**Background**

Builders of packaging machines need to lift products off a conveyor and set them down across it, in one vertical plane, all day. They already have their own controllers and servomotors and want only the mechanism. We will offer them a two-axis planar parallel robot, sold without motors, to hang above the conveyor.

**Goals**

- Carry 3 kg, gripper included, over a 400 mm stroke, with accelerations of 5 g and 2 m/s along either axis.
- Lift at least 30 mm over the full stroke, and 100 mm over the middle 300 mm.
- Keep the tool face level within 0.2 degrees and return to a point within 0.5 mm.
- Survive a runaway at full speed, of one arm or both, without damage.
- Need no greasing in service.

**Constraints**

- Volume: 150 a year.
- Build cost: at most 3,500 euros, with tooling charged to the first year's output.
- Mass without motors: at most 20 kg, so that one fitter with a helper can hang it.
- Room: 800 mm wide, centred on the robot, with everything that swings; 250 mm deep without motors.
- Motors (customer's): 90 mm square flange, 80 mm pilot 3 mm high, four M6 on a 100 mm circle, shaft 19 x 40 mm, 3000 rpm, torque limited to 3 N m, with brake and absolute encoder.
- Tool: ISO 9409-1-40-4-M6.
- Frame: a horizontal face above the robot with six M12 screws. The back row has two, 202 mm apart; the row 23 mm in front has four, 202 and 256 mm apart.
- Surroundings: dry packaging hall, 5 to 40 °C.
- Maker: a medium-sized automation firm with machining, sheet-metal, welding and assembly shops. Regular suppliers offer castings, forgings, mouldings, extrusions, composites, gears, surface treatment and standard parts.

# The design

## What 3 kg at 5 g asks of an arm

Lifting at 5 g means carrying six times the weight. With a carrier of about 0.8 kg, that is 3.8 kg x 9.81 x 6 = 224 N. At a lower corner of the field one forearm hangs almost vertically and takes nearly all of it, on a lever of about 0.2 m: 45 N m. The links bring this to an estimated 75 N m, the figure that sizes the drives.

## Two drives side by side

Both motors stay on the frame, so no motor is accelerated and no motor cable flexes. The drives could share one axis, with the arms in two planes. Each arm's fork is 68 mm deep, so a second layer would bring the depth from 208 to 276 mm, against the 250 allowed. I set the drives 187 mm apart, with both arms in one plane behind a head plate and the motors in front.

## Link lengths between speed and torque

The arms are 210 mm, the forearms 315, and the carrier's pivots 135 apart. At 600 deg/s a 210 mm arm moves its elbow at 2.2 m/s; a 180 mm arm would reach 1.9 and miss the 2 m/s. A 240 mm arm would need 86 N m. A larger gearbox with 260 mm arms would deepen the field, but the levelling crank outside the left elbow would then swing to 402 mm from the centre, beyond half of the 800.

The field lies 290 to 325 mm below the drives over the full 400, and down to 400 over the middle 300.

## A 30:1 gearbox

The motor's 3 N m becomes 90 at the arm, and 3000 rpm becomes 600 deg/s. The field needs about 560 for 2 m/s. A ratio of 20 would give only 60 N m, and 50 only 360 deg/s. I buy a two-stage planetary unit rated at 80 N m. With 3 arcmin of backlash the elbow has 0.18 mm of play and the carrier up to 0.35. A plain unit with 8 arcmin would give 0.9 and miss the 0.5.

Seven M6 screws and a dowel hold each arm on the output. At 12 N m each screw clamps with about 10 kN, and friction carries 7 x 10 kN x 0.15 x 25 mm = 260 N m.

## Keeping the tool level

Two forearms alone leave the carrier free to tilt. Toothed belts along the left arm could hold it, but on a 50 mm pulley 0.1 mm of stretch tilts the tool by 0.23 degrees. I use two parallelograms joined by a bell crank on the left elbow. Its legs are 101 mm long and square to each other, so neither parallelogram comes near folding flat within the travel.

The load sits 67.5 mm from the left pivot, and at the right lower corner this leaves about 190 N in the long rods and 215 N in the short ones. Rods run in front and behind, so that they pull symmetrically about the arms' plane.

The bushes have 0.05 mm of play on their journals. In the far upper corner the tilt is 0.05/64 + 0.05/68 = 0.0015 rad, or 0.09 degrees either way. I estimate 0.16 with the worst tolerances.

## Where carbon pays

Between hub and fork an upper arm has only 115 mm of plain beam. Milled from aluminium, with pockets that leave a 6 mm web and 7 mm flanges, that length weighs about 0.34 kg. Even a weightless tube could save no more, and it would need two bonded fittings. The cost aim settles it: a milled arm.

A forearm has 203 mm of plain length and moves further. A 44 x 40 carbon tube weighs 83 g there, against 144 g in aluminium. It is bought cut to length and bonded to turned fittings. The rods are made likewise, from 15 x 12 tube.

## Pivots that need no greasing

Each main pivot has a 20 mm axle in two sealed bearings. One is clamped against a shoulder. The other slides under a 50 N wave spring, which takes out the play. A nut draws the axle's head, inner rings, spacers and forearm fitting into one stack. Both seats are bored in line from one side. The rod ends run dry, in polymer bushes on hardened, ground sleeves.

## Stopping a runaway arm

An arm at 600 deg/s brings an estimated 22 J. Motor and weight add 103 N m x 0.134 rad = 14 J while it stops. A rubber block with 8 mm of travel would peak at twice its mean force: 9 kN. A hydraulic absorber averages 0.8 of its peak: 36 J / 8 mm / 0.8 = 5.6 kN, or 335 N m on a 60 mm lever. I estimate up to 190 N m through the gear teeth, which bear 200 in an emergency. Four absorbers, rated at 45 J, sit in blocks behind the head, in the arms' plane.

## The corner that the rod can reach

The front long rod runs in the layer of the head plate. With both arms raised it would strike the lower left corner, so that corner is cut back and lined with 4 mm of rubber. The rod touches when the carrier is 248 mm below the drives, 42 above the field. Braking from 2 m/s at 5 g takes 41. That leaves the controller 0.5 ms to react, so it must start braking earlier by its own delay. The buffer takes a jog, or a drive's full torque: 1.1 kN and an estimated 370 MPa in a tube that bears 600. It does not take a run at full speed, of one arm or both.

## Head plate and the 20 kg

The plate is 322 x 194 x 20 mm, with two mounting lugs in one piece. In steel it would weigh 5 kg more and use up the whole mass allowance, so it is aluminium.

## Making 150 a year

Cast arms, head and carrier would still need every bore and face machined, and their tooling would fall on 150 robots. So these are milled from 6061 stock, with radii in the pockets for the cutter. Axles, rings, sleeves and bolts are turned. The stop blocks are 7075, for the M12 thread. Gearboxes, absorbers, bearings and tubes are bought.

## Assembly, zero and service

Forearms and rods are bonded on pin jigs; their tubes are cut 0.4 mm short so that the jig sets the length. The head gets its dowels, buffer, anchor post and stops, then gearboxes, adapters and arms. Forearms, carrier and levelling follow. A pivot bearing comes out after one nut and two rings; at the left elbow the crank comes off first.

The customer clamps the motor through a hole in the adapter. An 8 mm gauge pin through the arm into the head then holds it at 70 degrees while the encoder is set. Motor cables stay on the frame; small holes in arms, crank and carrier take hose clips.

## Check against the brief

- **Stroke and lift:** met, 400 mm with 35 of lift for 30, and 110 for 100 over the middle 300. At the lower corners an arm stands at 72.5 degrees and touches its absorber at 72.8, so there is almost no spare: 0.4 mm at the absorber. The tolerances of its setting and of the encoder's zero have still to be added up.
- **3 kg at 5 g:** 75 N m estimated against 80 rated; to be tested. This takes 2.5 of the motor's 3 N m. The rest must cover losses and speed up the rotor at 7,000 rad/s², which allows it at most 0.7 kg cm²; the customer has still to be asked for its inertia.
- **2 m/s:** met, about 560 of 600 deg/s.
- **Level:** 0.16 degrees estimated from the bushes' worst play, before bending and errors of length, which have 0.04 left and need a sum of their own; to be tested.
- **Repeatability:** 0.35 mm from backlash; to be tested.
- **Runaway of one arm onto its absorber, or of both downwards onto theirs:** within the absorber's rating, 36 J of 45; to be tested. For the gear teeth, 190 of 200 N m is too close for an estimate and must be worked out with the customer's rotor. It relies on the 3 N m motor limit.
- **Runaway upwards of both arms, or of one while the other is less than about 50 degrees down:** missed. The front long rod can meet its buffer first and would break, so the controller must keep the carrier 290 mm or more below the drives. A runaway ignores that limit, so before release the mechanism needs a stop of its own that ends such a run before the rod touches, tested at full speed with one arm and with both. The upper absorbers can't do this: at the side of the field the left arm rises 6 degrees above level, but when both arms rise together the rod already touches with them 7 below it. The stop's place, its travel within the 42 mm above the field and its load on the carrier and pivots have still to be worked out. The model doesn't have this stop yet.
- **No greasing:** met, with sealed bearings, dry bushes and gearboxes greased for life.
- **Mass:** 15 to 17 kg estimated against 20; to be weighed.
- **Room:** met, 352 mm of 400 to the wider side and 208 of 250 deep.
- **Motor, tool and frame faces:** met: 90 mm flange, 80 pilot, four M6 on 100 and a 19 mm hub; ISO 9409-1-40-4-M6; six M12, 202 and 256 apart in rows 23 apart.
- **Surroundings:** absorbers, grease and dry bushes are to be tested at 5 and 40 °C.
- **Cost:** not costed. Milled arms, stock tubes and bought gearboxes serve it, but a costing against the 3,500 euros is needed before release.

design.py (build123d, millimetres) builds the pieces and their assembly, and ends with product, the parts list, where each made piece names the folder of its shop programs. Its other words: bodies: what moves as one, the first standing still; joins: how the copies of a body hold; joints: a tree, each at 0 in the pose drawn; flexible: thin and springy; stops: copies that meet at the end of a range; loops: pins that close a linkage; couples: gears, screws, belts and cables; followers: pushed along until they touch; order: each copy with the way it comes from, and how far; show: about six seconds of the product at work; stands: false if it is held, hung or bolted down; mounted: what a wall, door or bench holds; part_of: the larger machine; carries: the load of its use; yearly: how many are made in a year; spec: the ratings, loads, sizes and flows of such a product; drives: what moves each axis; tools: tool points with their payload; unit: two parts of one bought reducer or screw. Part 1 of 2:

FILE: design.py
"""Two-axis planar parallel robot, 400 mm stroke, 3 kg: the bare mechanism, sold without motors.

Flat pieces are drawn in their XY plane as seen from the motor side; their Z is the pivots' axis.
"""
from math import acos, asin, atan2, copysign, cos, degrees, hypot, radians, sin, sqrt, tan

from build123d import *


def polar(radius, angle, centre=(0, 0)):
    return centre[0] + radius * cos(radians(angle)), centre[1] + radius * sin(radians(angle))


def beside(along, right, angle, centre=(0, 0)):
    """So far along a direction, and so far to the right of it."""
    return polar(right, angle - 90, polar(along, angle, centre))


def circle_of(count, radius, start=0, centre=(0, 0)):
    return [polar(radius, start + 360 * k / count, centre) for k in range(count)]


def both_sides(*points):
    return [(side * x, y) for x, y in points for side in (-1, 1)]


# Linkage
DRIVE_X = 93.5
ARM_L, FOREARM_L, CARRIER_X = 210, 315, 67.5
LEG_OUT, LEG_IN = (-37.5, 93.5), (93.5, 37.5)  # the bell crank's pins, from the elbow
MID = 53  # working plane, behind the head's front face
POSE = 21.3  # both arms, down from the outward horizontal
ARM_DOWN = 80.5  # the lower absorber is pushed home; the crank's tie then stands 1 off the left arm
# Working area of the carrier's pivots, from the drive axes; below WORK_BOTTOM it narrows, to 380 at -345 and to 300 at -400.
# WORK_TOP lies 42 under the height where the front long rod can meet its buffer: braking from 2 m/s at 5 g takes 41.
WORK_WIDTH, WORK_TOP, WORK_BOTTOM = 400, -290, -325
OTHER_ARM = 70  # an arm comes up to its upper absorber at the side of the field, with the other one this far down
LEAD, PLAY = 0.5, 0.04  # lead-in chamfers; what a spigot is under its seat
PITCH = {3: 0.5, 4: 0.7, 5: 0.8, 6: 1, 12: 1.75, 20: 1, 25: 1.5}
CLEAR = {3: 3.4, 4: 4.5, 5: 5.5, 6: 6.6, 12: 13}
DOWEL_D, DOWEL_SEAT, DOWEL_DEPTH = 6, 5.98, 6  # m6 dowels, pressed into the head plate and the arms
CLIP_HOLE_D, CLIP_HOLE_DEPTH = 3.3, 8  # for the user's hose clips

# Head plate
HEAD_W, HEAD_TOP, HEAD_T = 322, 126.5, 20
HEAD_R = HEAD_W / 2 - DRIVE_X
SEAT_D, SEAT_DEPTH, PILOT_D = 110, 7, 90
FLANGE_HOLES = circle_of(16, 50.5)
STOP_HIGH, STOP_LOW = (111.5, 79.5), (37.5, -44.5)
STOPS = both_sides(STOP_HIGH, STOP_LOW)
STOP_BORE_D, STOP_BORE_DEPTH = 20, 12.5
ANCHOR = (-DRIVE_X + LEG_OUT[0], LEG_OUT[1])
SPARE_ANCHOR, SPARE_DEPTH = (-ANCHOR[0], ANCHOR[1]), 14
SPOT_D, SPOT_DEPTH = 15.4, 4
OPTION_M6 = both_sides((30, 89), (30, 24.5))  # these three patterns are for the optional rotary axis
OPTION_M5 = [(0, 36), *both_sides((45, 36))]
OPTION_PINS, OPTION_PIN_D, OPTION_PIN_DEPTH = both_sides((22.5, 36)), 5, 12
EDGE_HOLES, EDGE_HOLE_D, EDGE_HOLE_DEPTH = both_sides((152, 56)), 8, 6
MARKS, MARK_D, MARK_DEPTH = both_sides((69.5, 56)), 1.5, 3
LABEL_W, LABEL_H, LABEL_T, LABEL_Z = 45, 35, 0.5, -23.5
# The front long rod runs in the head's layer. The left corner is cut away for it, behind a lip and up to the gearbox's seat, and is lined
# with a rubber buffer. That takes a jog, or a drive's full torque: 1.1 kN, 370 MPa of bending in a tube that bears 600.
# It does not take both arms at full speed: there the controller's limit at WORK_TOP must brake first.
RELIEF_R, RELIEF_LIP, RELIEF_ANGLES, RELIEF_RUN = SEAT_D / 2 + 1.5, 1.5, (190, 250), 70
ROD_BUFFER_T, ROD_BUFFER_W, ROD_BUFFER_RUN = 4, 18, 15

# Mounting lugs, in one piece with the head; holes are (x, y) on its top face
LUG_X, LUG_W, LUG_REACH, LUG_T, LUG_FILLET, LUG_CORNER = 114, 54, 52, 22, 6.5, 13
LUG_HOLES = both_sides((LUG_X - 13, -15), (LUG_X - 13, -38), (LUG_X + 14, -38))  # tapped M12 for the machine's frame

# Stops behind the head: each of the four M12 screws holds a block with a hydraulic shock absorber in the arms' plane.
# An arm that runs in at 600 deg/s with motor and load brings 22 J, and 14 J more while motor and weight push on over the stroke.
# That is 5.6 kN on a lever of 60: 335 N m on the arm, 8 to 10.5 kN on the gearbox's nearer bearing (15 static), and 150 to 190 N m
# through its teeth, the motor's own 90 included (they bear 200 in an emergency stop). The block takes 185 N m; its foot stays shut to 210.
ABSORBER_D, ABSORBER_L, ABSORBER_STROKE, ABSORBER_JOULES = 25, 55, 8, 45  # M25 x 1.5
ABSORBER_ROD_D, ABSORBER_GUIDE, PISTON_D, PISTON_L = 10, 12, 16, 8
BUTTON_D, BUTTON_T, BUTTON_CROWN_R = 16, 5, 30  # the rod's plastic button; it ends the stroke on the body
BUTTON_HOME = 27  # from the block's screw to the button when it is pushed home; set with a gauge and locked by the nut
ABSORBER_NUT_AF, ABSORBER_NUT_T, ABSORBER_Z = 30, 8, MID - HEAD_T
STOP_NEWTONS = round(1000 * ABSORBER_JOULES / ABSORBER_STROKE / 0.8, -2)  # at the absorber's full rating; its mean force is 0.8 of the peak
# Stop block: from its screw on the head's back, x the way that the absorber is pushed, z rearwards
BLOCK_L, BLOCK_W, BLOCK_H, BLOCK_R = 38, 34, 50, 2.5
BLOCK_PILOT_D, BLOCK_PILOT, BLOCK_SEAT, BLOCK_DOWEL = 16, 3, 3.2, (12.5, 10.5)
BLOCK_DOWEL_D = DOWEL_D + 0.1  # the pilot locates the block; the dowel only clocks it
BLOCK_THREAD, BLOCK_CORE = 18.5, 21.5  # M12, blind, with a flat bottom

# Gearbox: z from the head's front face towards the motor
FLANGE_D, BODY_D, BODY_END, NOSE_END = 109, 86, 22, -29
INPUT_D, INPUT_END, INPUT_SPIGOT_D, INPUT_SPIGOT = 88, 45, 60, 2.5
RING_GEAR_D, RING_GEAR_END, RING_SPIGOT_D = 72, 30, 80  # 120 teeth of module 0.6
SUN_1_D, SUN_2_D, MESH = 14.4, 18, 0.2  # 24 and 30 teeth, drawn at their pitch circles less MESH
RATIO_1, RATIO_2 = 1 + RING_GEAR_D / SUN_1_D, 1 + RING_GEAR_D / SUN_2_D
PLANETS_1, PLANETS_2 = circle_of(3, (RING_GEAR_D + SUN_1_D) / 4), circle_of(3, (RING_GEAR_D + SUN_2_D) / 4)
STAGE_1, STAGE_2, PLANET_PIN_D = (20.5, 29.7), (0.5, 15.5), 10
OUTPUT_BEARING, OUTPUT_BEARING_Z = (60, 78, 10), (-22.5, -10.5)  # 71812 pair
INPUT_BEARING, INPUT_BEARING_Z, SEAL_W = (25, 42, 9), 32, 6  # 61905
OUTPUT_D, OUTPUT_FACE, OUTPUT_BORE_D = 63, -45, 31.5  # ISO 9409-1-50-7-M6
OUTPUT_DOWEL, *OUTPUT_HOLES = circle_of(8, 25)
HUB_D, HUB_END, SHAFT_D, SHAFT_L = 22, 70, 19, 40
CLAMP_D, CLAMP_W, CLAMP_SLIT, CLAMP_SCREW_X, CLAMP_SEAT = 39.5, 15, 1.5, -15, -6

# Motor adapter: IEC servo flange with an 80 pilot and four M6 on a 100 circle
ADAPTER_W, ADAPTER_CORNER_D, ADAPTER_T = 90, 120, 31
MOTOR_PILOT_D, MOTOR_PILOT_DEPTH, MOTOR_PILOT_LEAD = 80, 6, 1.5
MOTOR_HOLES, MOTOR_THREAD = circle_of(4, 50, 45), 14
ADAPTER_BORE_D, ADAPTER_HOLES = 46, circle_of(4, 40, 30)
ADAPTER_SINK_D, ADAPTER_GRIP, ADAPTER_RECESS = 9.2, 10, 3
KEY_HOLE_D, KEY_HOLE_Z = 10, HUB_END - CLAMP_W / 2 - INPUT_END  # reaches the clamp screw from below

# Main pivots. A nut draws the axle's head, both inner rings, the spacers and the forearm's fitting into one stack.
# The locating bearing is clamped against a shoulder in the +z cheek; the floating one slides in the other, under a wave spring.
BEARING, FLOAT_BEARING = (20, 37, 9), (20, 32, 7)  # 61904 and 61804
BOSS_R, CHEEK_OUT, CHEEK_IN, SHOULDER_T = 29, 34, 21, 2
RING_D, RING_BORE, RING_T, RING_PLAY = 55, 33, 3, 0.2
RING_HOLES, RING_SINK_D = circle_of(5, 22.5, 90), 8
RING_THREAD, RING_CORE = 8.1, 9.2  # blind, with a flat bottom
RING_NIP, SPRING_RING_BORE = 0.15, 26  # the ring bears on the bearing and stands off the cheek by its nip
SPRING_D, SPRING_BORE, SPRING_T, SPRING_H = 31.6, 26.4, 0.4, 1.6  # 3 high when free, 50 N as fitted
SPRING_PRESS = 0.2  # it is drawn this far into its ring
BEARING_IN = CHEEK_IN + SHOULDER_T
BEARING_OUT, FLOAT_OUT = BEARING_IN + BEARING[2], BEARING_IN + FLOAT_BEARING[2]
RING_RECESS = (BEARING[1] + RING_PLAY, BEARING_OUT - (CHEEK_OUT - RING_T + RING_NIP))  # diameter, depth
SPRING_RECESS = (FLOAT_BEARING[1], FLOAT_OUT + SPRING_H - (CHEEK_OUT - RING_T))
AXLE_D, AXLE_BORE, AXLE_HEAD_D, AXLE_HEAD = BEARING[0] - 0.01, 14.5, 22, 1.5  # ground to g5: the whole stack slides on
SPACER_D, SPACER_BORE, SPACER_W = 24, 20.1, 5
NUT_D, NUT_FACE_D, NUT_W, NUT_SLOT = 32, 26, 6, (4, 2)  # ISO 2982 KM4; 20 N m clamp the stack with 5.6 kN
NUT_SEAT = FLOAT_OUT + SPACER_W
AXLE_THREAD_START, AXLE_END = NUT_SEAT - 2.5, NUT_SEAT + NUT_W + 1.5  # M20 x 1

# Upper arm: x along its centre line; the left one is the right one turned round
ARM_H, WEB_HALF, ELBOW_DROP, TIP_ANGLE = 65, 22, 21.5, 29
ELBOW = (sqrt(ARM_L**2 - ELBOW_DROP**2), -ELBOW_DROP)
ARM_SKEW = degrees(asin(ELBOW_DROP / ARM_L))
TIP_TOP_R, TIP_BOTTOM_R = 30, 40
FLARE_X, FLARE_R = (153, 174), 15
FORK_ROOT, FORK_R = 176, 9.5
POCKET_X, POCKET_H, POCKET_R, POCKET_FLOOR, POCKET_FILLET = (42, 149), 51, 7, 3, 4
ARM_CLIP_HOLE = (184.5, 4.5)
ARM_HUB_R, ARM_HUB_HALF, BLEND_R = 38, MID + OUTPUT_FACE, 10
NOSE_FACE, NOSE_REACH, NOSE_R = 8, 64, 3  # the nose's flat face, from the drive's axis: how far ahead of it, and how far out


def meeting(stop, face, stroke):
    """The direction of a face that lies this far ahead of the right drive's axis, when it has this stroke left on the stop's absorber."""
    x, z = stop[0] - DRIVE_X, stop[1]
    return degrees(atan2(z, x) - copysign(asin((face + BUTTON_HOME + stroke) / hypot(x, z)), z))


# The arm's top meets the upper absorber 9 degrees before ARM_UP, its nose the lower one 7.7 before ARM_DOWN; each squarely at half stroke
ARM_UP = ARM_SKEW - meeting(STOP_HIGH, ARM_H / 2, 0)
NOSE_ANGLE = meeting(STOP_LOW, NOSE_FACE, 0) + ARM_DOWN - ARM_SKEW
HIGH_AIM, LOW_AIM = meeting(STOP_HIGH, ARM_H / 2, ABSORBER_STROKE / 2) + 90, meeting(STOP_LOW, NOSE_FACE, ABSORBER_STROKE / 2) - 90
STOP_AIMS = [180 - HIGH_AIM, HIGH_AIM, 180 - LOW_AIM, LOW_AIM]
STOP_DOWELS_AT = [beside(*BLOCK_DOWEL, aim, stop) for stop, aim in zip(STOPS, STOP_AIMS)]
# Zero: the motor is clamped first, with the arm lifted until the clamp screw faces the adapter's key hole. Then, with the brake released,
# a gauge pin is pushed from behind through the nose into the head, and holds the lowered arm while the encoder is set
ZERO_D, ZERO_DEPTH, ZERO_ARM, ZERO_REACH, ZERO_ANGLE = 8, 7, 70, 56, NOSE_ANGLE + 2
ARM_ZERO_HOLE = polar(ZERO_REACH, ZERO_ANGLE)
ZERO_HOLES = both_sides(polar(ZERO_REACH, ZERO_ANGLE + ARM_SKEW - ZERO_ARM, (DRIVE_X, 0)))

# Forearm: x from the pivot along the tube, the notch on +y
TUBE_D, TUBE_BORE, GLUE = 44, 40, 0.1
TUBE_SLACK = 0.4  # every tube is cut this much short, so that the bonding jig sets the link's length
FITTING_R, FITTING_HALF, FITTING_L = 27, BEARING_IN - SPACER_W, 56
FITTING_TAPER, FITTING_BLEND = (34, 45), 20
FITTING_FLAT_END, RUNOUT_R = 47.5, 4
NOTCH_FLOOR, NOTCH_END, NOTCH_R = 3, 35.5, 6.5
FITTING_EYE_R, FITTING_HEEL = 20, (12, -7.5)
SPIGOT_L, SPIGOT_BORE, SPIGOT_DEPTH, FITTING_BORE = 30, 34, 33, BEARING[0]
FOREARM_TUBE_L = FOREARM_L - 2 * FITTING_L - TUBE_SLACK

# Levelling rods
ROD_D, ROD_BORE, EYE_SPIGOT_L = 15, 12, 20
EYE_R, EYE_HALF, EYE_L, EYE_BAR_D = 8, 4.6, 33, 19
SHORT_TUBE_L, LONG_TUBE_L = [length - 2 * EYE_L - TUBE_SLACK for length in (ARM_L, FOREARM_L)]
EYE_TAPER, EYE_FLAT_END = (22, 28), 25.5
EYE_NECK, EYE_NECK_Y, EYE_NECK_R, EYE_RAMP = (11.8, 16.2), 1, 3.5, 27.5
BUSH_BORE, BUSH_D, BUSH_L, BUSH_FLANGE_D, BUSH_FLANGE = 8, 10, 5.5, 15, 1  # sold oversize for an H7 seat; drawn as pressed in
BUSH_PLAY = 0.05  # pressed in, the bush's bore comes to E10: it brings the running play with it
JOURNAL_D, JOURNAL_L, SLEEVE_BORE = BUSH_BORE, 2 * (EYE_HALF + BUSH_FLANGE) + 0.2, 6.1  # the bush's standard shaft, ground to h6
COLLAR_D, SLEEVE_PILOT_D, SLEEVE_PILOT, SLEEVE_END_D = 15, BUSH_BORE - PLAY, 3, 7.7
PIVOT_COLLAR, CRANK_COLLAR = 3, 1
CRANK_PILOT_D, CRANK_PILOT, CRANK_SKIRT = 10, 1.5, 1.3  # the crank sleeve's collar reaches over a pilot on the plate
BOLT_AF, BOLT_HEX, BOLT_CROWN, BOLT_CENTRE_D, NUT_T = 13, 4.5, 7.5, 1.6, 6.5
PIVOT_BOLT_L, CRANK_BOLT_L, BOLT_THREAD = 36, 20, 13

# Bell crank: from the elbow; its outer face is z = 0
CRANK_OUT, CRANK_T = 57, 14
STRUT_W, WINDOW_R, CRANK_HUB_R, CRANK_HUB_BLEND, CRANK_BOSS_BLEND = 7.5, 9, 22, 35, 25
CRANK_OUT_R, CRANK_IN_R, CRANK_STEP_X = 11, 7.5, 82
CRANK_CLIP_HOLES = [(-27, 82.5), (77, 37)]
CRANK_BEARING = (12, 28, 8)  # 6001
CRANK_RING_D, CRANK_RING_BORE, CRANK_RING_T, CRANK_SINK_D = 43.5, 26, 2.5, 6
CRANK_RING_HOLES, CRANK_THREAD = circle_of(5, 17.5, 103), 7
CRANK_RECESS_D, CRANK_RECESS_OPEN = 44.4, (148, 346)  # between these angles the recess has no rim
CRANK_SHOULDER_D, CRANK_LIP_D, AXLE_THREAD = 16, 25, 17
AXLE_FLATS = 14  # behind its head: a spanner holds the crank's axle here while its nut is tightened
CRANK_STUB_D = CRANK_BEARING[0] - 0.01  # g5: the plate slides on, and the axle bolt clamps the inner ring
WASHER_D, WASHER_BORE, WASHER_T = 18, 6.4, 1.6
TIE_D, TIE_END_D, TIE_END, TIE_FLARE, TIE_SEAT, TIE_THREAD = 12, 20, 4, 15, 2, 13
TIE_HALF = CRANK_OUT - CRANK_T + TIE_SEAT
CRANK_BEARING_OUT = CRANK_OUT - CRANK_RING_T
CRANK_BEARING_IN = CRANK_BEARING_OUT - CRANK_BEARING[2]
LONG_ROD_Z = CHEEK_OUT + PIVOT_COLLAR + JOURNAL_L / 2  # from the working plane
SHORT_ROD_Z = CRANK_OUT + PIVOT_COLLAR + JOURNAL_L / 2
CRANK_TIP_T = CRANK_OUT - (LONG_ROD_Z + JOURNAL_L / 2 + CRANK_COLLAR)
ANCHOR_COLLAR = CRANK_OUT + PIVOT_COLLAR - MID + SPOT_DEPTH

# Anchor post of the rear short rod: from the anchor's axis on the head's back, z rearwards. It reaches over the upper stop,
# and clears the corners of its lock nut at any angle
ANCHOR_POST_L, ANCHOR_POST_W, ANCHOR_POST_Y, ANCHOR_ROOT_R = MID + CRANK_OUT - HEAD_T, 22, (11, 32), 6.5
ANCHOR_FOOT_W, ANCHOR_FOOT_T, ANCHOR_GRIP, ANCHOR_SINK_D = 58, 15, 14, 11
ANCHOR_END_T, ANCHOR_END_DROP, ANCHOR_POST_BORE = 28, 10, 10
ANCHOR_SCREWS, ANCHOR_DOWELS = [both_sides((x, sum(ANCHOR_POST_Y) / 2)) for x in (21.5, 10)]
ANCHOR_SCREWS_AT, ANCHOR_DOWELS_AT = [[(ANCHOR[0] + x, ANCHOR[1] + y) for x, y in holes] for holes in (ANCHOR_SCREWS, ANCHOR_DOWELS)]
ANCHOR_THREAD, ANCHOR_SEAT = 12.5, SLEEVE_PILOT + 1

# Tool carrier: from midway between its pivots; arcs are (x, y, radius), hollow ones negative
PIVOTS = both_sides((CARRIER_X, 0))
HORN, HORN_R = (LEG_IN[0] - CARRIER_X, LEG_IN[1]), 11
CARRIER_ARCS = [(*PIVOTS[0], BOSS_R), (*PIVOTS[1], BOSS_R), (58.5, 54.5, -25.5), (*HORN, HORN_R), (4.5, 53, -15), (-38.5, 68.5, -45)]
WINDOW_ARCS = [(-14, 3.5, 9), (29.5, 3.5, 9), (32, 13, 8.5), (21.5, 6, 20)]
CARRIER_CLIP_HOLES = both_sides((31, -15))
PAD_W, PAD_T, PAD_HALF, PAD_FILLET = 74, 7, 45, 4
FLOOR_T, FLOOR_HALF = 11, 42
TOOL_BORE_D, TOOL_HOLES, TOOL_DOWEL = 25, circle_of(4, 20, 45), (20, 0)  # holes and centring bore of ISO 9409-1-40-4-M6

DOWN = (Align.CENTER, Align.CENTER, Align.MAX)
UP = (Align.CENTER, Align.CENTER, Align.MIN)


# Features and sketches that several pieces share

def drill_depth(size, thread):
    return thread + 3 * PITCH[size]


def tapped(size, thread):
    """A blind tapped hole at each of the current locations."""
    Cylinder(size / 2, thread, align=DOWN, mode=Mode.SUBTRACT)
    Cylinder((size - PITCH[size]) / 2, drill_depth(size, thread), align=DOWN, mode=Mode.SUBTRACT)


def hole(diameter, depth):
    Cylinder(diameter / 2, depth, align=DOWN, mode=Mode.SUBTRACT)


def seat(diameter, depth, lead=LEAD):
    """A bore with a lead-in."""
    hole(diameter, depth)
    Cone(diameter / 2, diameter / 2 + lead, lead, align=DOWN, mode=Mode.SUBTRACT)


def face_at(z, side=1):
    """A face that looks along +z or -z. One that looks along -z has its y reversed."""
    return Plane((0, 0, z), x_dir=(1, 0, 0), z_dir=(0, 0, side))


def seen_from(side, points):
    return [(x, side * y) for x, y in points]


def half_section(points, plane=Plane.XZ):
    with BuildSketch(plane) as section:
        Polygon(*points, align=None)
    return section.sketch


def corners_at(sketch, *points):
    return [sketch.vertices().sort_by_distance((*point, 0))[0] for point in points]


def tangent_outline(arcs):
    """Arcs (x, y, radius), anticlockwise, joined by their tangents. Radius 0 is a corner."""
    normals = []
    for (x0, y0, r0), (x1, y1, r1) in zip(arcs, arcs[1:] + arcs[:1]):
        normals.append(degrees(atan2(y1 - y0, x1 - x0) - acos((r0 - r1) / hypot(x1 - x0, y1 - y0))))
    with BuildSketch() as outline:
        with BuildLine():
            for k, (x, y, r) in enumerate(arcs):
                start, end = normals[k - 1], normals[k]
                sweep = (end - start) % 360 if r > 0 else -((start - end) % 360)
                if r:
                    ThreePointArc(*[polar(r, start + sweep * part, (x, y)) for part in (0, 0.5, 1)])
                *after, r_after = arcs[(k + 1) % len(arcs)]
                Line(polar(r, end, (x, y)), polar(r_after, end, after))
        make_face()
    return outline.sketch


def flats_runout(half, end):
    """What the two flats of a fitting take away, seen along y."""
    with BuildSketch(Plane.XZ) as flats:
        with Locations((end + RUNOUT_R, half)):
            Rectangle(100, 20, align=(Align.MAX, Align.MIN))
        fillet(corners_at(flats, (end + RUNOUT_R, half)), RUNOUT_R)
        mirror(about=Plane.XZ)
    return flats.sketch


def bearing_seats(centres):
    """Both seats are bored in line from +z: the floating one right through, the locating one down to its shoulder.
    Each cheek has a recess and five threads for its ring."""
    for side in (1, -1):
        with Locations(face_at(side * CHEEK_OUT, side)), Locations(*seen_from(side, centres)):
            hole(RING_D + RING_PLAY, RING_T)
            with Locations((0, 0, -RING_T)):
                seat(FLOAT_BEARING[1], CHEEK_OUT)
                if side == 1:
                    seat(BEARING[1], CHEEK_OUT - RING_T - BEARING_IN)
                with Locations(*seen_from(side, RING_HOLES)):
                    hole(4, RING_THREAD)
                    hole(4 - PITCH[4], RING_CORE)


# Head

def head_outline():
    with BuildSketch() as outline:
        with Locations((0, HEAD_TOP)):
            Rectangle(HEAD_W, HEAD_TOP + HEAD_R, align=(Align.CENTER, Align.MAX))
        fillet(outline.vertices().group_by(Axis.Y)[0], HEAD_R)
    return outline.sketch


def lug_plan():
    """The lugs and their blends into the plate, seen from above."""
    with BuildSketch() as plan:
        Rectangle(HEAD_W - 4 * LEAD, HEAD_T / 2, align=(Align.CENTER, Align.MIN))
        with Locations(*both_sides((LUG_X, 0))):
            Rectangle(LUG_W, LUG_REACH, align=(Align.CENTER, Align.MAX))
        fillet(plan.vertices().group_by(Axis.Y)[0], LUG_CORNER)
        fillet(corners_at(plan, *both_sides((LUG_X - LUG_W / 2, 0), (LUG_X + LUG_W / 2, 0))), LUG_FILLET)
    return plan.sketch


def corner_line(radius, run):
    """Round the left drive: an arc's ends and middle, and a tangent that runs on from each end."""
    centre, (start, end) = (-DRIVE_X, 0), RELIEF_ANGLES
    return [beside(radius, run, start, centre), *[polar(radius, angle, centre) for angle in (start, (start + end) / 2, end)], beside(radius, -run, end, centre)]


def corner_band(width, run):
    """A band on the floor of the long rod's relief."""
    inner, outer = corner_line(RELIEF_R, run), corner_line(RELIEF_R + width, run)
    with BuildSketch() as band:
        with BuildLine():
            Polyline(inner[1], inner[0], outer[0], outer[1])
            ThreePointArc(*outer[1:4])
            Polyline(outer[3], outer[4], inner[4], inner[3])
            ThreePointArc(*inner[1:4])
        make_face()
    return band.sketch


def make_head_plate():
    top = Plane((0, HEAD_TOP, 0), x_dir=(1, 0, 0), z_dir=(0, 1, 0))
    with BuildPart() as head:
        extrude(head_outline(), -HEAD_T)
        back, *_, front = head.edges().group_by(Axis.Z)
        chamfer(back + front.sort_by(Axis.Y)[:-1], LEAD)
        extrude(top * lug_plan(), -LUG_T)
        with Locations(top), Locations(*LUG_HOLES):
            hole(12, LUG_T)
        with Locations(*both_sides((DRIVE_X, 0))):
            hole(SEAT_D, SEAT_DEPTH)
            with Locations((0, 0, -SEAT_DEPTH)):
                seat(PILOT_D, HEAD_T)
            with Locations(*FLANGE_HOLES):
                hole(4, HEAD_T)
        with Locations(ANCHOR):
            hole(BUSH_BORE, SPOT_DEPTH + ANCHOR_SEAT)
        for points, diameter, depth in (
            (STOPS, CLEAR[12], HEAD_T), (STOPS, STOP_BORE_D, STOP_BORE_DEPTH),
            ([ANCHOR, SPARE_ANCHOR], SPOT_D, SPOT_DEPTH), ([ANCHOR], 6, HEAD_T), ([SPARE_ANCHOR], BUSH_BORE, SPARE_DEPTH),
            (OPTION_M6, CLEAR[6], HEAD_T), (OPTION_M5, CLEAR[5], HEAD_T), (OPTION_PINS, OPTION_PIN_D, OPTION_PIN_DEPTH),
            (EDGE_HOLES, EDGE_HOLE_D, EDGE_HOLE_DEPTH), (MARKS, MARK_D, MARK_DEPTH),
        ):
            with Locations(*points):
                hole(diameter, depth)
        extrude(Plane.XY.offset(-RELIEF_LIP) * corner_band(HEAD_R, RELIEF_RUN), HEAD_T, dir=(0, 0, -1), mode=Mode.SUBTRACT)
        with Locations(face_at(-HEAD_T, -1)):
            with Locations(*seen_from(-1, STOPS)):
                seat(BLOCK_PILOT_D, BLOCK_SEAT)
            with Locations(*seen_from(-1, ZERO_HOLES)):
                seat(ZERO_D, ZERO_DEPTH)
            with Locations(*seen_from(-1, ANCHOR_SCREWS_AT)):
                tapped(6, ANCHOR_THREAD)
            with Locations(*seen_from(-1, ANCHOR_DOWELS_AT + STOP_DOWELS_AT)):
                seat(DOWEL_SEAT, DOWEL_DEPTH + 0.5, 0.3)
    return head.part


def make_type_label():
    with BuildPart() as label:
        Box(LABEL_W, LABEL_H, LABEL_T, align=UP)
    return label.part


def block_outline():
    with BuildSketch() as outline:
        RectangleRounded(BLOCK_L, BLOCK_W, BLOCK_R)
    return outline.sketch


def make_stop_block():
    with BuildPart() as block:
        extrude(block_outline(), BLOCK_H)
        Cylinder((BLOCK_PILOT_D - PLAY) / 2, BLOCK_PILOT, align=DOWN)
        ends = block.edges().group_by(Axis.Z)
        chamfer(ends[0] + ends[-1], LEAD)
        with Locations(face_at(-BLOCK_PILOT, -1)):
            hole(12, BLOCK_THREAD)
            hole(12 - PITCH[12], BLOCK_CORE)
        with Locations(face_at(0, -1)), Locations(*seen_from(-1, [BLOCK_DOWEL])):
            seat(BLOCK_DOWEL_D, DOWEL_DEPTH + 1, 0.3)
        with Locations(Plane.YZ.offset(BLOCK_L / 2)), Locations((0, ABSORBER_Z)):
            hole(ABSORBER_D, BLOCK_L)
    return block.part


def anchor_post_plan():
    """Foot and column, seen from below."""
    with BuildSketch() as plan:
        Rectangle(ANCHOR_FOOT_W, ANCHOR_FOOT_T, align=(Align.CENTER, Align.MIN))
        Rectangle(ANCHOR_POST_W, ANCHOR_POST_L, align=(Align.CENTER, Align.MIN))
        fillet(corners_at(plan, *both_sides((ANCHOR_POST_W / 2, ANCHOR_FOOT_T))), ANCHOR_ROOT_R)
    return plan.sketch


def make_anchor_post():
    low, high = ANCHOR_POST_Y
    with BuildPart() as post:
        extrude(Plane.XZ.offset(-high) * anchor_post_plan(), high - low)
        with Locations((0, low, ANCHOR_POST_L)):
            Box(ANCHOR_POST_W, low + ANCHOR_END_DROP, ANCHOR_END_T, align=(Align.CENTER, Align.MAX, Align.MAX))
        with Locations(face_at(ANCHOR_POST_L)):
            hole(6, ANCHOR_END_T)
            seat(BUSH_BORE, ANCHOR_POST_BORE)
            with Locations(*ANCHOR_SCREWS):
                CounterBoreHole(CLEAR[6] / 2, ANCHOR_SINK_D / 2, ANCHOR_POST_L - ANCHOR_GRIP)
        with Locations(face_at(0, -1)), Locations(*seen_from(-1, ANCHOR_DOWELS)):
            seat(DOWEL_D, DOWEL_DEPTH + 1, 0.3)
    return post.part


def adapter_outline():
    with BuildSketch() as outline:
        Rectangle(ADAPTER_W, ADAPTER_W)
        Circle(ADAPTER_CORNER_D / 2, mode=Mode.INTERSECT)
    return outline.sketch


def make_motor_adapter():
    with BuildPart() as adapter:
        extrude(adapter_outline(), ADAPTER_T)
        chamfer(adapter.edges().group_by(Axis.Z)[-1], LEAD)
        Hole(ADAPTER_BORE_D / 2)
        with Locations(face_at(ADAPTER_T)):
            seat(MOTOR_PILOT_D, MOTOR_PILOT_DEPTH, MOTOR_PILOT_LEAD)
            with Locations(*MOTOR_HOLES):
                tapped(6, MOTOR_THREAD)
            with Locations(*ADAPTER_HOLES):
                CounterBoreHole(CLEAR[5] / 2, ADAPTER_SINK_D / 2, ADAPTER_T - ADAPTER_GRIP)
        with Locations(face_at(0, -1)):
            seat(INPUT_SPIGOT_D, ADAPTER_RECESS)
        with Locations(Plane((CLAMP_SCREW_X, -ADAPTER_W / 2, KEY_HOLE_Z), z_dir=(0, -1, 0))):
            hole(KEY_HOLE_D, ADAPTER_W / 2)
    return adapter.part


# Upper arm

def arm_outline():
    half, slope, spread = ARM_H / 2, tan(radians(TIP_ANGLE)), BOSS_R / cos(radians(TIP_ANGLE))
    knee_top = (ELBOW[0] - (half + ELBOW_DROP - spread) / slope, half)
    knee_bottom = (ELBOW[0] + (half - ELBOW_DROP - spread) / slope, -half)
    bend = tan(radians(TIP_ANGLE / 2))
    throat = beside(sqrt((ARM_HUB_R + BLEND_R) ** 2 - (NOSE_FACE + BLEND_R) ** 2) + 0.5, NOSE_FACE + BLEND_R, NOSE_ANGLE)
    nose = beside(NOSE_REACH, NOSE_FACE - NOSE_R, NOSE_ANGLE)
    return tangent_outline([
        (0, 0, ARM_HUB_R), (*throat, -BLEND_R), (*nose, NOSE_R), (nose[0] + NOSE_R + BLEND_R + 0.5, -half - BLEND_R, -BLEND_R),
        (knee_bottom[0] - TIP_BOTTOM_R * bend, -half - TIP_BOTTOM_R, -TIP_BOTTOM_R), (*ELBOW, BOSS_R),
        (knee_top[0] - TIP_TOP_R * bend, half - TIP_TOP_R, TIP_TOP_R), (ARM_HUB_R - 8, half + BLEND_R, -BLEND_R),
    ])


def arm_plan():
    """The arm seen from above: the web flares to the fork."""
    start, end = -2 * ARM_HUB_R, ELBOW[0] + 2 * BOSS_R
    flare = [(FLARE_X[0], WEB_HALF), (FLARE_X[1], CHEEK_OUT)]
    with BuildSketch() as plan:
        Polygon((start, 0), (FORK_ROOT, 0), (FORK_ROOT, CHEEK_IN), (end, CHEEK_IN), (end, CHEEK_OUT),
                *flare[::-1], (start, WEB_HALF), align=None)
        fillet(corners_at(plan, *flare), FLARE_R)
        fillet(corners_at(plan, (FORK_ROOT, CHEEK_IN)), FORK_R)
        mirror(about=Plane.XZ)
    return plan.sketch


def arm_pocket():
    with BuildSketch() as pocket:
        with Locations((sum(POCKET_X) / 2, 0)):
            RectangleRounded(POCKET_X[1] - POCKET_X[0], POCKET_H, POCKET_R)
    return pocket.sketch


def make_upper_arm():
    with BuildPart() as pockets:
        extrude(Plane.XY.offset(POCKET_FLOOR) * arm_pocket(), CHEEK_OUT)
        fillet(pockets.edges().group_by(Axis.Z)[0], POCKET_FILLET)
        extrude(Plane.XY.offset(WEB_HALF - LEAD) * arm_pocket(), 2 * LEAD, taper=-45)  # the rim's chamfer
        mirror(about=Plane.XY)
    with BuildPart() as arm:
        extrude(arm_outline(), 2 * CHEEK_OUT, both=True)
        extrude(Plane.XZ * arm_plan(), ARM_H, both=True, mode=Mode.INTERSECT)
        add(pockets.part, mode=Mode.SUBTRACT)
        bearing_seats([ELBOW])
        for side in (1, -1):
            with Locations(face_at(side * WEB_HALF, side)):
                seat(OUTPUT_D, WEB_HALF - ARM_HUB_HALF)
                with Locations(*seen_from(side, [ARM_ZERO_HOLE])):
                    seat(ZERO_D, WEB_HALF)
            with Locations(face_at(side * CHEEK_OUT, side)), Locations(*seen_from(side, [ARM_CLIP_HOLE])):
                hole(CLIP_HOLE_D, CLIP_HOLE_DEPTH)
        with Locations(*OUTPUT_HOLES):
            Hole(CLEAR[6] / 2)
        with Locations(OUTPUT_DOWEL):
            Hole(DOWEL_SEAT / 2)
        Hole(OUTPUT_BORE_D / 2)
    return arm.part


# Forearm

def fitting_section():
    """Half section of the turned blank."""
    start, end, spigot, bore = -FITTING_EYE_R - 1, FITTING_L + SPIGOT_L, TUBE_BORE / 2 - GLUE, SPIGOT_BORE / 2
    taper = [(FITTING_TAPER[0], FITTING_R), (FITTING_TAPER[1], TUBE_D / 2)]
    with BuildSketch() as section:
        Polygon((start, 0), (end - SPIGOT_DEPTH, 0), (end - SPIGOT_DEPTH, bore), (end, bore), (end, spigot - 1), (end - 1, spigot),
                (FITTING_L, spigot), (FITTING_L, TUBE_D / 2), *taper[::-1], (start, FITTING_R), align=None)
        fillet(corners_at(section, *taper), FITTING_BLEND)
    return section.sketch


def fitting_outline():
    """The eye, and the notch that lets the forearm fold up against the upper arm."""
    end, floor = 2 * FITTING_L, NOTCH_FLOOR + NOTCH_R
    hollows = [(NOTCH_END - NOTCH_R * tan(radians(22.5)), floor, -NOTCH_R), (sqrt((FITTING_EYE_R + NOTCH_R) ** 2 - floor**2) + 0.1, floor, -NOTCH_R)]
    return tangent_outline([(0, 0, FITTING_EYE_R), (*FITTING_HEEL, FITTING_EYE_R), (end, -2 * FITTING_EYE_R, 0), (end, end - NOTCH_END + NOTCH_FLOOR, 0), *hollows])


def make_forearm_fitting():
    with BuildPart() as fitting:
        revolve(fitting_section(), Axis.X)
        extrude(fitting_outline(), TUBE_D, both=True, mode=Mode.INTERSECT)
        extrude(flats_runout(FITTING_HALF, FITTING_FLAT_END), TUBE_D, both=True, mode=Mode.SUBTRACT)
        with Locations(face_at(FITTING_HALF), face_at(-FITTING_HALF, -1)):
            seat(FITTING_BORE, FITTING_HALF)
    return fitting.part


def axle_middle(stock=0):
    """Half profile (r, z) that both axles share: thread, journal and head. stock: a side, before grinding."""
    r, head, top = AXLE_D / 2, AXLE_HEAD_D / 2, BEARING_OUT + AXLE_HEAD
    journal = [(r, 1 - AXLE_THREAD_START), (r + stock, 1 - AXLE_THREAD_START + stock)] if stock else []
    return [(r - 0.8, -AXLE_END), (r, 0.8 - AXLE_END), *journal, (r + stock, BEARING_OUT), (head, BEARING_OUT), (head, top - 0.3), (head - 0.3, top)]


def mirrored(points):
    return [(r, -z) for r, z in points[::-1]] + points


def make_hollow_axle():
    """A mandrel in its bore holds it while the nut is tightened."""
    bore, top = AXLE_BORE / 2, BEARING_OUT + AXLE_HEAD
    with BuildPart() as axle:
        revolve(half_section([*axle_middle(), (bore + LEAD, top), (bore, top - LEAD), (bore, LEAD - AXLE_END), (bore + LEAD, -AXLE_END)]))
    return axle.part


def crank_axle_profile(stock=0):
    shoulder, stub, end = CRANK_SHOULDER_D / 2, CRANK_STUB_D / 2, CRANK_BEARING_OUT - 0.2
    ends = mirrored([(shoulder, CRANK_BEARING_IN), (stub + stock, CRANK_BEARING_IN), (stub + stock, end - LEAD - stock), (stub - LEAD, end)])
    return [*ends[:4], (shoulder, -AXLE_END), *axle_middle(stock), (shoulder, BEARING_OUT + AXLE_HEAD), *ends[4:]]


def make_crank_axle():
    end = crank_axle_profile()[-1][1]
    with BuildPart() as axle:
        revolve(half_section([(0, -end), *crank_axle_profile(), (0, end)]))
        with Locations(face_at(end), face_at(-end, -1)):
            tapped(6, AXLE_THREAD)
        for side in (1, -1):
            with Locations((0, side * (AXLE_FLATS + CRANK_SHOULDER_D) / 2, BEARING_OUT + AXLE_HEAD)):
                Box(CRANK_SHOULDER_D, CRANK_SHOULDER_D, end, align=UP, mode=Mode.SUBTRACT)
    return axle.part


def make_bearing_spacer():
    with BuildPart() as spacer:
        Cylinder(SPACER_D / 2, SPACER_W, align=UP)
        Hole(SPACER_BORE / 2)
        chamfer(spacer.edges().filter_by(GeomType.CIRCLE), 0.3)
    return spacer.part


def retaining_ring(diameter, bore, thickness, holes, size, sink, recess=None):
    with BuildPart() as ring:
        Cylinder(diameter / 2, thickness, align=DOWN)
        Hole(bore / 2)
        chamfer(ring.edges().filter_by(GeomType.CIRCLE).group_by(Axis.Z)[-1], 0.3)
        with Locations(*holes):
            CounterSinkHole(CLEAR[size] / 2, sink / 2, counter_sink_angle=90)
        if recess:
            with Locations(face_at(-thickness, -1)):
                hole(*recess)
    return ring.part


def make_bearing_ring():
    return retaining_ring(RING_D, RING_BORE, RING_T - RING_NIP, RING_HOLES, 4, RING_SINK_D, RING_RECESS)


def make_carrier_ring():
    return make_bearing_ring()


def make_spring_ring():
    return retaining_ring(RING_D, SPRING_RING_BORE, RING_T, RING_HOLES, 4, RING_SINK_D, SPRING_RECESS)


def make_carrier_spring_ring():
    return make_spring_ring()


def make_crank_ring():
    return retaining_ring(CRANK_RING_D, CRANK_RING_BORE, CRANK_RING_T, CRANK_RING_HOLES, 3, CRANK_SINK_D)


# Bell crank and rods

def crank_outline():
    """Four struts between three bosses, with two windows."""
    middle = ((LEG_OUT[0] + LEG_IN[0]) / 2, (LEG_OUT[1] + LEG_IN[1]) / 2)
    with BuildSketch() as outline:
        add(tangent_outline([(*pin, STRUT_W / 2) for pin in ((0, 0), LEG_IN, LEG_OUT)]))
        for pin, radius, blend in (((0, 0), CRANK_HUB_R, CRANK_HUB_BLEND), (LEG_IN, CRANK_IN_R, CRANK_BOSS_BLEND), (LEG_OUT, CRANK_OUT_R, CRANK_BOSS_BLEND)):
            with Locations(Pos(*pin) * Rot(0, 0, degrees(atan2(middle[1] - pin[1], middle[0] - pin[0])))):
                Circle(radius)
            fillet(outline.vertices().sort_by_distance((*pin, 0))[:2], blend)
        for corners in (((0, 0), middle, LEG_OUT), ((0, 0), LEG_IN, middle)):
            with BuildSketch(mode=Mode.SUBTRACT) as window:
                Polygon(*corners, align=None)
                offset(amount=-STRUT_W / 2)
                fillet(window.vertices(), WINDOW_R)
    return outline.sketch


def crank_recess():
    start, end = CRANK_RECESS_OPEN
    with BuildSketch() as recess:
        Circle(CRANK_RECESS_D / 2)
        Polygon((0, 0), *[polar(CRANK_RECESS_D, start + (end - start) * k / 3) for k in range(4)], align=None)
    return recess.sketch


def make_front_crank_plate():
    with BuildPart() as plate:
        extrude(crank_outline(), -CRANK_T)
        chamfer(plate.edges().group_by(Axis.Z)[-1], LEAD)
        extrude(crank_recess(), -CRANK_RING_T, mode=Mode.SUBTRACT)
        with Locations((CRANK_STEP_X, LEG_IN[1], CRANK_PILOT - CRANK_TIP_T)):
            Box(4 * CRANK_IN_R, 4 * CRANK_IN_R, CRANK_T, align=(Align.MIN, Align.CENTER, Align.MAX), mode=Mode.SUBTRACT)
        with Locations((*LEG_IN, -CRANK_TIP_T)):
            Cylinder((CRANK_PILOT_D - PLAY) / 2, CRANK_PILOT, align=UP)
        chamfer(plate.edges().filter_by(GeomType.CIRCLE).sort_by_distance((*LEG_IN, -CRANK_TIP_T))[0], 0.3)
        with Locations((0, 0, -CRANK_RING_T)):
            seat(CRANK_BEARING[1], CRANK_BEARING[2])
            Hole(CRANK_LIP_D / 2)
            with Locations(*CRANK_RING_HOLES):
                tapped(3, CRANK_THREAD)
        with Locations(LEG_IN):
            Hole(6 / 2)
        with Locations(LEG_OUT):
            seat(BUSH_BORE, CRANK_T)
        with Locations(*CRANK_CLIP_HOLES):
            hole(CLIP_HOLE_D, CLIP_HOLE_DEPTH)
        with Locations(face_at(-CRANK_T, -1)), Locations(*seen_from(-1, [LEG_OUT])):
            hole(TIE_END_D, TIE_SEAT)
    return plate.part


def make_rear_crank_plate():
    with BuildPart() as plate:
        add(mirror(make_front_crank_plate(), Plane.XY, mode=Mode.PRIVATE))
    return plate.part


def tie_profile():
    end = (TIE_END_D - PLAY) / 2
    return [(TIE_D / 2, TIE_HALF - TIE_END - TIE_FLARE), (end, TIE_HALF - TIE_END), (end, TIE_HALF - LEAD), (end - LEAD, TIE_HALF)]


def make_crank_tie():
    with BuildPart() as tie:
        revolve(half_section(mirrored([*tie_profile(), (0, TIE_HALF)])))
        with Locations(face_at(TIE_HALF), face_at(-TIE_HALF, -1)):
            tapped(6, TIE_THREAD)
    return tie.part


def eye_profile():
    """Half profile (r, x) of the turned blank, from the spigot's end."""
    end, spigot = EYE_L + EYE_SPIGOT_L, ROD_BORE / 2 - GLUE
    return [(spigot - LEAD, end), (spigot, end - LEAD), (spigot, EYE_L), (ROD_D / 2, EYE_L), (ROD_D / 2, EYE_TAPER[1]), (EYE_BAR_D / 2, EYE_TAPER[0])]


def eye_outline():
    end, hollows = 2 * EYE_L, [(x, EYE_NECK_Y + EYE_NECK_R, -EYE_NECK_R) for x in EYE_NECK]
    ramp = polar(end - EYE_NECK[1], EYE_RAMP, polar(EYE_NECK_R, EYE_RAMP - 90, hollows[1][:2]))
    return tangent_outline([(0, 0, EYE_R), (end, -EYE_R, 0), (*ramp, 0), *hollows[::-1]])


def make_rod_eye():
    blank = [(x, r) for r, x in eye_profile()]
    with BuildPart() as eye:
        revolve(half_section([(blank[0][0], 0), *blank, (-EYE_R - 1, EYE_BAR_D / 2), (-EYE_R - 1, 0)], Plane.XY), Axis.X)
        extrude(eye_outline(), EYE_BAR_D, both=True, mode=Mode.INTERSECT)
        extrude(flats_runout(EYE_HALF, EYE_FLAT_END), EYE_BAR_D, both=True, mode=Mode.SUBTRACT)
        with Locations(face_at(EYE_HALF), face_at(-EYE_HALF, -1)):
            seat(BUSH_D, EYE_HALF, 0.3)
    return eye.part


def sleeve_profile(collar, pilot, stock=0):
    """Outside (r, z) of a rod pivot's sleeve, from the journal's end; the collar seats at z = 0. stock: a side, before grinding."""
    r, spigot, end, top = JOURNAL_D / 2 + stock, SLEEVE_PILOT_D / 2 + stock, SLEEVE_END_D / 2, collar + JOURNAL_L
    points = [(end, top), (r, top - 3 * (r - end)), (r, collar), (COLLAR_D / 2, collar), (COLLAR_D / 2, 0)]
    return points + [(spigot, 0), (spigot, 3 * (spigot - end) - pilot), (end, -pilot)] if pilot else points


def sleeve(collar, pilot):
    with BuildPart() as turned:
        revolve(half_section([(SLEEVE_BORE / 2, collar + JOURNAL_L), *sleeve_profile(collar, pilot), (SLEEVE_BORE / 2, -pilot)]))
    return turned.part


def make_pivot_sleeve():
    return sleeve(PIVOT_COLLAR, SLEEVE_PILOT)


def make_anchor_sleeve():
    return sleeve(ANCHOR_COLLAR, SLEEVE_PILOT)


def make_crank_sleeve():
    with BuildPart() as turned:
        Cylinder(COLLAR_D / 2, CRANK_SKIRT, align=DOWN)
        with Locations(face_at(-CRANK_SKIRT, -1)):
            seat(CRANK_PILOT_D, CRANK_SKIRT, 0.3)
        add(sleeve(CRANK_COLLAR, 0))
    return turned.part


CROWN_EDGE = BOLT_AF * 0.6
CROWN_R = (CROWN_EDGE**2 + (BOLT_CROWN - BOLT_HEX) ** 2) / (2 * (BOLT_CROWN - BOLT_HEX))


def crowned_bolt(length):
    """M6 with a crowned 13 mm hexagon. Its 8 N m press with 6.7 kN: 330 MPa in the bolt, 430 on the end of the sleeve."""
    with BuildPart() as bolt:
        with BuildSketch(Plane.XZ):
            with BuildLine():
                RadiusArc((0, BOLT_CROWN), (CROWN_EDGE, BOLT_HEX), CROWN_R)
                Polyline((CROWN_EDGE, BOLT_HEX), (CROWN_EDGE, 0), (3, 0), (3, 0.7 - length), (2.3, -length),
                         (BOLT_CENTRE_D / 2, -length), (0, BOLT_CENTRE_D / 2 - length), (0, BOLT_CROWN))
            make_face()
        revolve()
        with BuildSketch():
            RegularPolygon(BOLT_AF / 2, 6, major_radius=False)
        extrude(amount=length + BOLT_CROWN, both=True, mode=Mode.INTERSECT)
    return bolt.part


def make_pivot_bolt():
    return crowned_bolt(PIVOT_BOLT_L)


def make_crank_bolt():
    return crowned_bolt(CRANK_BOLT_L)


def make_pivot_nut():
    r = BOLT_AF / 2
    with BuildPart() as nut:
        with BuildSketch():
            RegularPolygon(r, 6, major_radius=False)
        extrude(amount=NUT_T)
        revolve(half_section([(3, 0), (r + 1.3, 0), (r + 1.3, NUT_T - 0.9), (r - 0.3, NUT_T), (3, NUT_T)]), mode=Mode.INTERSECT)
    return nut.part


# Tool carrier

def carrier_outline():
    return tangent_outline(CARRIER_ARCS)


def carrier_window():
    return tangent_outline(WINDOW_ARCS)


def pad_plan():
    """The tool face seen from above."""
    with BuildSketch() as plan:
        Rectangle(PAD_W + 4 * PAD_FILLET, 2 * CHEEK_OUT)
        Rectangle(PAD_W, 2 * PAD_HALF)
        fillet(corners_at(plan, *both_sides((PAD_W / 2, CHEEK_OUT), (PAD_W / 2, -CHEEK_OUT))), PAD_FILLET)
    return plan.sketch


def carrier_forks():
    """Where the forearms pass between the cheeks, seen from above."""
    with BuildSketch() as forks:
        with Locations(*both_sides((FLOOR_HALF + CARRIER_X / 2 + FORK_R, 0))):
            RectangleRounded(CARRIER_X + 2 * FORK_R, 2 * CHEEK_IN, FORK_R)
    return forks.sketch

def make_tool_carrier():
    underside = Plane.XZ.offset(BOSS_R)
    with BuildPart() as carrier:
        extrude(carrier_outline(), CHEEK_OUT, both=True)
        extrude(underside * pad_plan(), -PAD_T)
        extrude(carrier_window(), CHEEK_OUT, both=True, mode=Mode.SUBTRACT)
        with Locations((0, FLOOR_T - BOSS_R)):
            Box(4 * CARRIER_X, 3 * BOSS_R, 2 * CHEEK_IN, align=(Align.CENTER, Align.MIN, Align.CENTER), mode=Mode.SUBTRACT)
        extrude(underside * carrier_forks(), -FLOOR_T, mode=Mode.SUBTRACT)
        bearing_seats(PIVOTS)
        for side in (1, -1):
            with Locations(face_at(side * CHEEK_OUT, side)):
                with Locations(*seen_from(side, [HORN])):
                    seat(BUSH_BORE, CHEEK_OUT)
                with Locations(*seen_from(side, CARRIER_CLIP_HOLES)):
                    hole(CLIP_HOLE_D, CLIP_HOLE_DEPTH)
        with Locations(underside):
            seat(TOOL_BORE_D, FLOOR_T)
            with Locations(*TOOL_HOLES):
                hole(6, FLOOR_T)
            with Locations(TOOL_DOWEL):
                hole(DOWEL_D, FLOOR_T)
    return carrier.part


# Bought: the gearbox, a two-stage planetary unit. All its parts but the planets, bearings and seals are drawn in its own frame.

def make_gearbox_housing():
    flange, body, pilot, spigot, gear = FLANGE_D / 2, BODY_D / 2, PILOT_D / 2, RING_SPIGOT_D / 2, RING_GEAR_D / 2
    race, (shoulder, top) = OUTPUT_BEARING[1] / 2, [z + OUTPUT_BEARING[2] for z in OUTPUT_BEARING_Z]
    with BuildPart() as housing:
        revolve(half_section([
            (race, NOSE_END), (pilot - 1, NOSE_END), (pilot, NOSE_END + 1), (pilot, -SEAT_DEPTH), (flange, -SEAT_DEPTH),
            (flange, -LEAD), (flange - LEAD, 0), (body, 0), (body, BODY_END), (spigot, BODY_END), (spigot, RING_GEAR_END),
            (gear, RING_GEAR_END), (gear, top), (race, top), (race, OUTPUT_BEARING_Z[1]), (race - 2, OUTPUT_BEARING_Z[1]),
            (race - 2, shoulder), (race, shoulder)]))
        with Locations(*FLANGE_HOLES):
            hole(CLEAR[4], SEAT_DEPTH)
    return housing.part


def make_gearbox_input_housing():
    r, spigot, race, top = INPUT_D / 2, INPUT_SPIGOT_D / 2, INPUT_BEARING[1] / 2, INPUT_END + INPUT_SPIGOT
    with BuildPart() as housing:
        revolve(half_section([
            (RING_SPIGOT_D / 2, BODY_END), (r - 1, BODY_END), (r, BODY_END + 1), (r, INPUT_END), (spigot, INPUT_END),
            (spigot, top - LEAD), (spigot - LEAD, top), (race, top), (race, INPUT_BEARING_Z), (race - 2, INPUT_BEARING_Z),
            (race - 2, RING_GEAR_END), (RING_SPIGOT_D / 2, RING_GEAR_END)]))
        with Locations(face_at(INPUT_END)), Locations(*ADAPTER_HOLES):
            hole(5, ADAPTER_GRIP + 2)
    return housing.part


def make_gearbox_output_flange():
    r, journal, bore = OUTPUT_D / 2, OUTPUT_BEARING[0] / 2, OUTPUT_BORE_D / 2
    with BuildPart() as flange:
        revolve(half_section([
            (0, OUTPUT_FACE + 6), (bore, OUTPUT_FACE + 6), (bore, OUTPUT_FACE), (r - LEAD, OUTPUT_FACE), (r, OUTPUT_FACE + LEAD),
            (r, OUTPUT_BEARING_Z[0]), (journal, OUTPUT_BEARING_Z[0]), (journal, 0), (bore - 1, 0), (bore - 1, NOSE_END), (0, NOSE_END)]))
        with Locations(*PLANETS_2):
            Cylinder(PLANET_PIN_D / 2, STAGE_2[1], align=UP)
        with Locations(face_at(OUTPUT_FACE, -1)):
            with Locations(*OUTPUT_HOLES):
                hole(6, 12)
            with Locations(OUTPUT_DOWEL):
                hole(DOWEL_D, 7)
    return flange.part


def planet(sun, stage):
    """Without teeth and needle rollers"""
    with BuildPart() as gear:
        with Locations((0, 0, stage[0])):
            Cylinder((RING_GEAR_D - sun) / 4 - MESH / 2, stage[1] - stage[0], align=UP)
        chamfer(gear.edges().filter_by(GeomType.CIRCLE), LEAD)
        Hole(PLANET_PIN_D / 2)
    return gear.part


def make_gearbox_output_planet():
    return planet(SUN_2_D, STAGE_2)


def make_gearbox_input_planet():
    return planet(SUN_1_D, STAGE_1)


def make_gearbox_planet_carrier():
    sun, disc, low, high = (SUN_2_D - MESH) / 2, OUTPUT_BEARING[0] / 2, STAGE_2[1] + 0.5, STAGE_1[0] - 0.2
    with BuildPart() as carrier:
        revolve(half_section([(0, STAGE_2[0]), (sun, STAGE_2[0]), (sun, low), (disc, low), (disc, high), (0, high)]))
        with Locations(face_at(high)), Locations(*PLANETS_1):
            Cylinder(PLANET_PIN_D / 2, STAGE_1[1] - high, align=UP)
    return carrier.part


def make_gearbox_input_shaft():
    sun, journal, hub, bore = (SUN_1_D - MESH) / 2, INPUT_BEARING[0] / 2, HUB_D / 2, SHAFT_D / 2
    collar, floor, step = STAGE_1[1] + 1, INPUT_END + ADAPTER_T - SHAFT_L - 2, HUB_END - CLAMP_W
    with BuildPart() as shaft:
        revolve(half_section([
            (0, STAGE_1[0]), (sun, STAGE_1[0]), (sun, collar), (journal + 2, collar), (journal + 2, INPUT_BEARING_Z),
            (journal, INPUT_BEARING_Z), (journal, step), (hub, step), (hub, HUB_END), (bore + LEAD, HUB_END),
            (bore, HUB_END - LEAD), (bore, floor), (0, floor)]))
        with Locations((0, 0, step + 1)):
            Box(HUB_D, CLAMP_SLIT, CLAMP_W, align=(Align.MAX, Align.CENTER, Align.MIN), mode=Mode.SUBTRACT)
    return shaft.part


def make_gearbox_clamp_ring():
    with BuildPart() as ring:
        with Locations((0, 0, HUB_END)):
            Cylinder(CLAMP_D / 2, CLAMP_W, align=DOWN)
            seat(HUB_D, CLAMP_W)
            chamfer(ring.edges().filter_by(GeomType.CIRCLE).group_by(SortBy.RADIUS)[-1], LEAD)
            Box(CLAMP_D, CLAMP_SLIT, CLAMP_W, align=(Align.MAX, Align.CENTER, Align.MAX), mode=Mode.SUBTRACT)
        with Locations(Plane((CLAMP_SCREW_X, CLAMP_SEAT, HUB_END - CLAMP_W / 2), z_dir=(0, -1, 0))):
            Cylinder(4.5, CLAMP_D, align=UP, mode=Mode.SUBTRACT)
            hole(CLEAR[5], -CLAMP_SEAT)
            hole(5, CLAMP_D)
    return ring.part


def lip_seal(shaft, housing):
    """Drawn free: the lip is spread by its shaft, and the rubber case is squeezed by its bore."""
    r, R = shaft / 2, housing / 2 + 0.35
    with BuildPart() as seal:
        revolve(half_section([(r + 0.6, 0), (R, 0), (R, SEAL_W), (R - 1.5, SEAL_W), (R - 1.5, 1.5), (r + 2, 1.5),
                              (r + 2, SEAL_W - 1), (r + 0.6, SEAL_W - 1), (r - 0.7, SEAL_W - 2), (r + 0.6, SEAL_W - 3)]))
    return seal.part


def ball_track(bore, outside, width, play=0):
    with BuildSketch(Plane.XZ) as track:
        with Locations(((bore + outside) / 4, width / 2)):
            Circle(0.135 * (outside - bore) + play)
    return track.sketch


def inner_ring(bore, outside, width):
    r, R = bore / 2, bore / 2 + 0.16 * (outside - bore)
    with BuildPart() as ring:
        revolve(half_section([(r + 0.3, 0), (R, 0), (R, width), (r + 0.3, width), (r, width - 0.3), (r, 0.3)]))
        revolve(ball_track(bore, outside, width, 0.02), mode=Mode.SUBTRACT)
    return ring.part


def outer_ring(bore, outside, width):
    """One piece with the row of balls and the two seals, which lie a little below the faces"""
    r, R = bore / 2 + 0.16 * (outside - bore) + 0.1, outside / 2
    lip = R - 0.17 * (outside - bore)
    face = [(r, 0.4), (lip, 0.4), (lip, 0), (R - 0.3, 0), (R, 0.3)]
    with BuildPart() as ring:
        revolve(half_section(face + [(x, width - z) for x, z in face[::-1]]))
        revolve(ball_track(bore, outside, width))
    return ring.part


# Bought: tubes, shock absorbers, bushes and fasteners

def tube(diameter, bore, length):
    with BuildPart() as cut:
        Cylinder(diameter / 2, length, align=UP)
        Hole(bore / 2)
    return cut.part


def make_rod_buffer():
    with BuildPart() as buffer:
        extrude(corner_band(ROD_BUFFER_T, ROD_BUFFER_RUN), ROD_BUFFER_W, dir=(0, 0, -1))
    return buffer.part


def make_absorber_body():
    """From its front face. Without oil passages, seal and return spring"""
    r, guide, bore, floor = ABSORBER_D / 2, (ABSORBER_ROD_D + PLAY) / 2, (PISTON_D + PLAY) / 2, ABSORBER_GUIDE + PISTON_L + 2 * ABSORBER_STROKE
    with BuildPart() as body:
        revolve(half_section([(guide, 0), (r - 1, 0), (r, 1), (r, ABSORBER_L - 1), (r - 1, ABSORBER_L), (0, ABSORBER_L),
                              (0, floor), (bore, floor), (bore, ABSORBER_GUIDE), (guide, ABSORBER_GUIDE)]))
        hex_socket(10, 6, ABSORBER_L)
    return body.part


def make_absorber_rod():
    """Run out, in its body's frame. In one piece with its button"""
    r, button, piston, end = ABSORBER_ROD_D / 2, BUTTON_D / 2, PISTON_D / 2, ABSORBER_GUIDE + PISTON_L
    tip = -ABSORBER_STROKE - BUTTON_T
    rim = (button, tip + BUTTON_CROWN_R - sqrt(BUTTON_CROWN_R**2 - button**2))
    with BuildPart() as rod:
        with BuildSketch(Plane.XZ):
            with BuildLine():
                RadiusArc(rim, (0, tip), BUTTON_CROWN_R)
                Polyline(rim, (button, -ABSORBER_STROKE), (r, -ABSORBER_STROKE), (r, ABSORBER_GUIDE), (piston, ABSORBER_GUIDE), (piston, end), (0, end), (0, tip))
            make_face()
        revolve()
    return rod.part


def make_absorber_nut():
    with BuildPart() as nut:
        with BuildSketch():
            RegularPolygon(ABSORBER_NUT_AF / 2, 6, major_radius=False)
        extrude(amount=ABSORBER_NUT_T)
        Hole(ABSORBER_D / 2)
    return nut.part
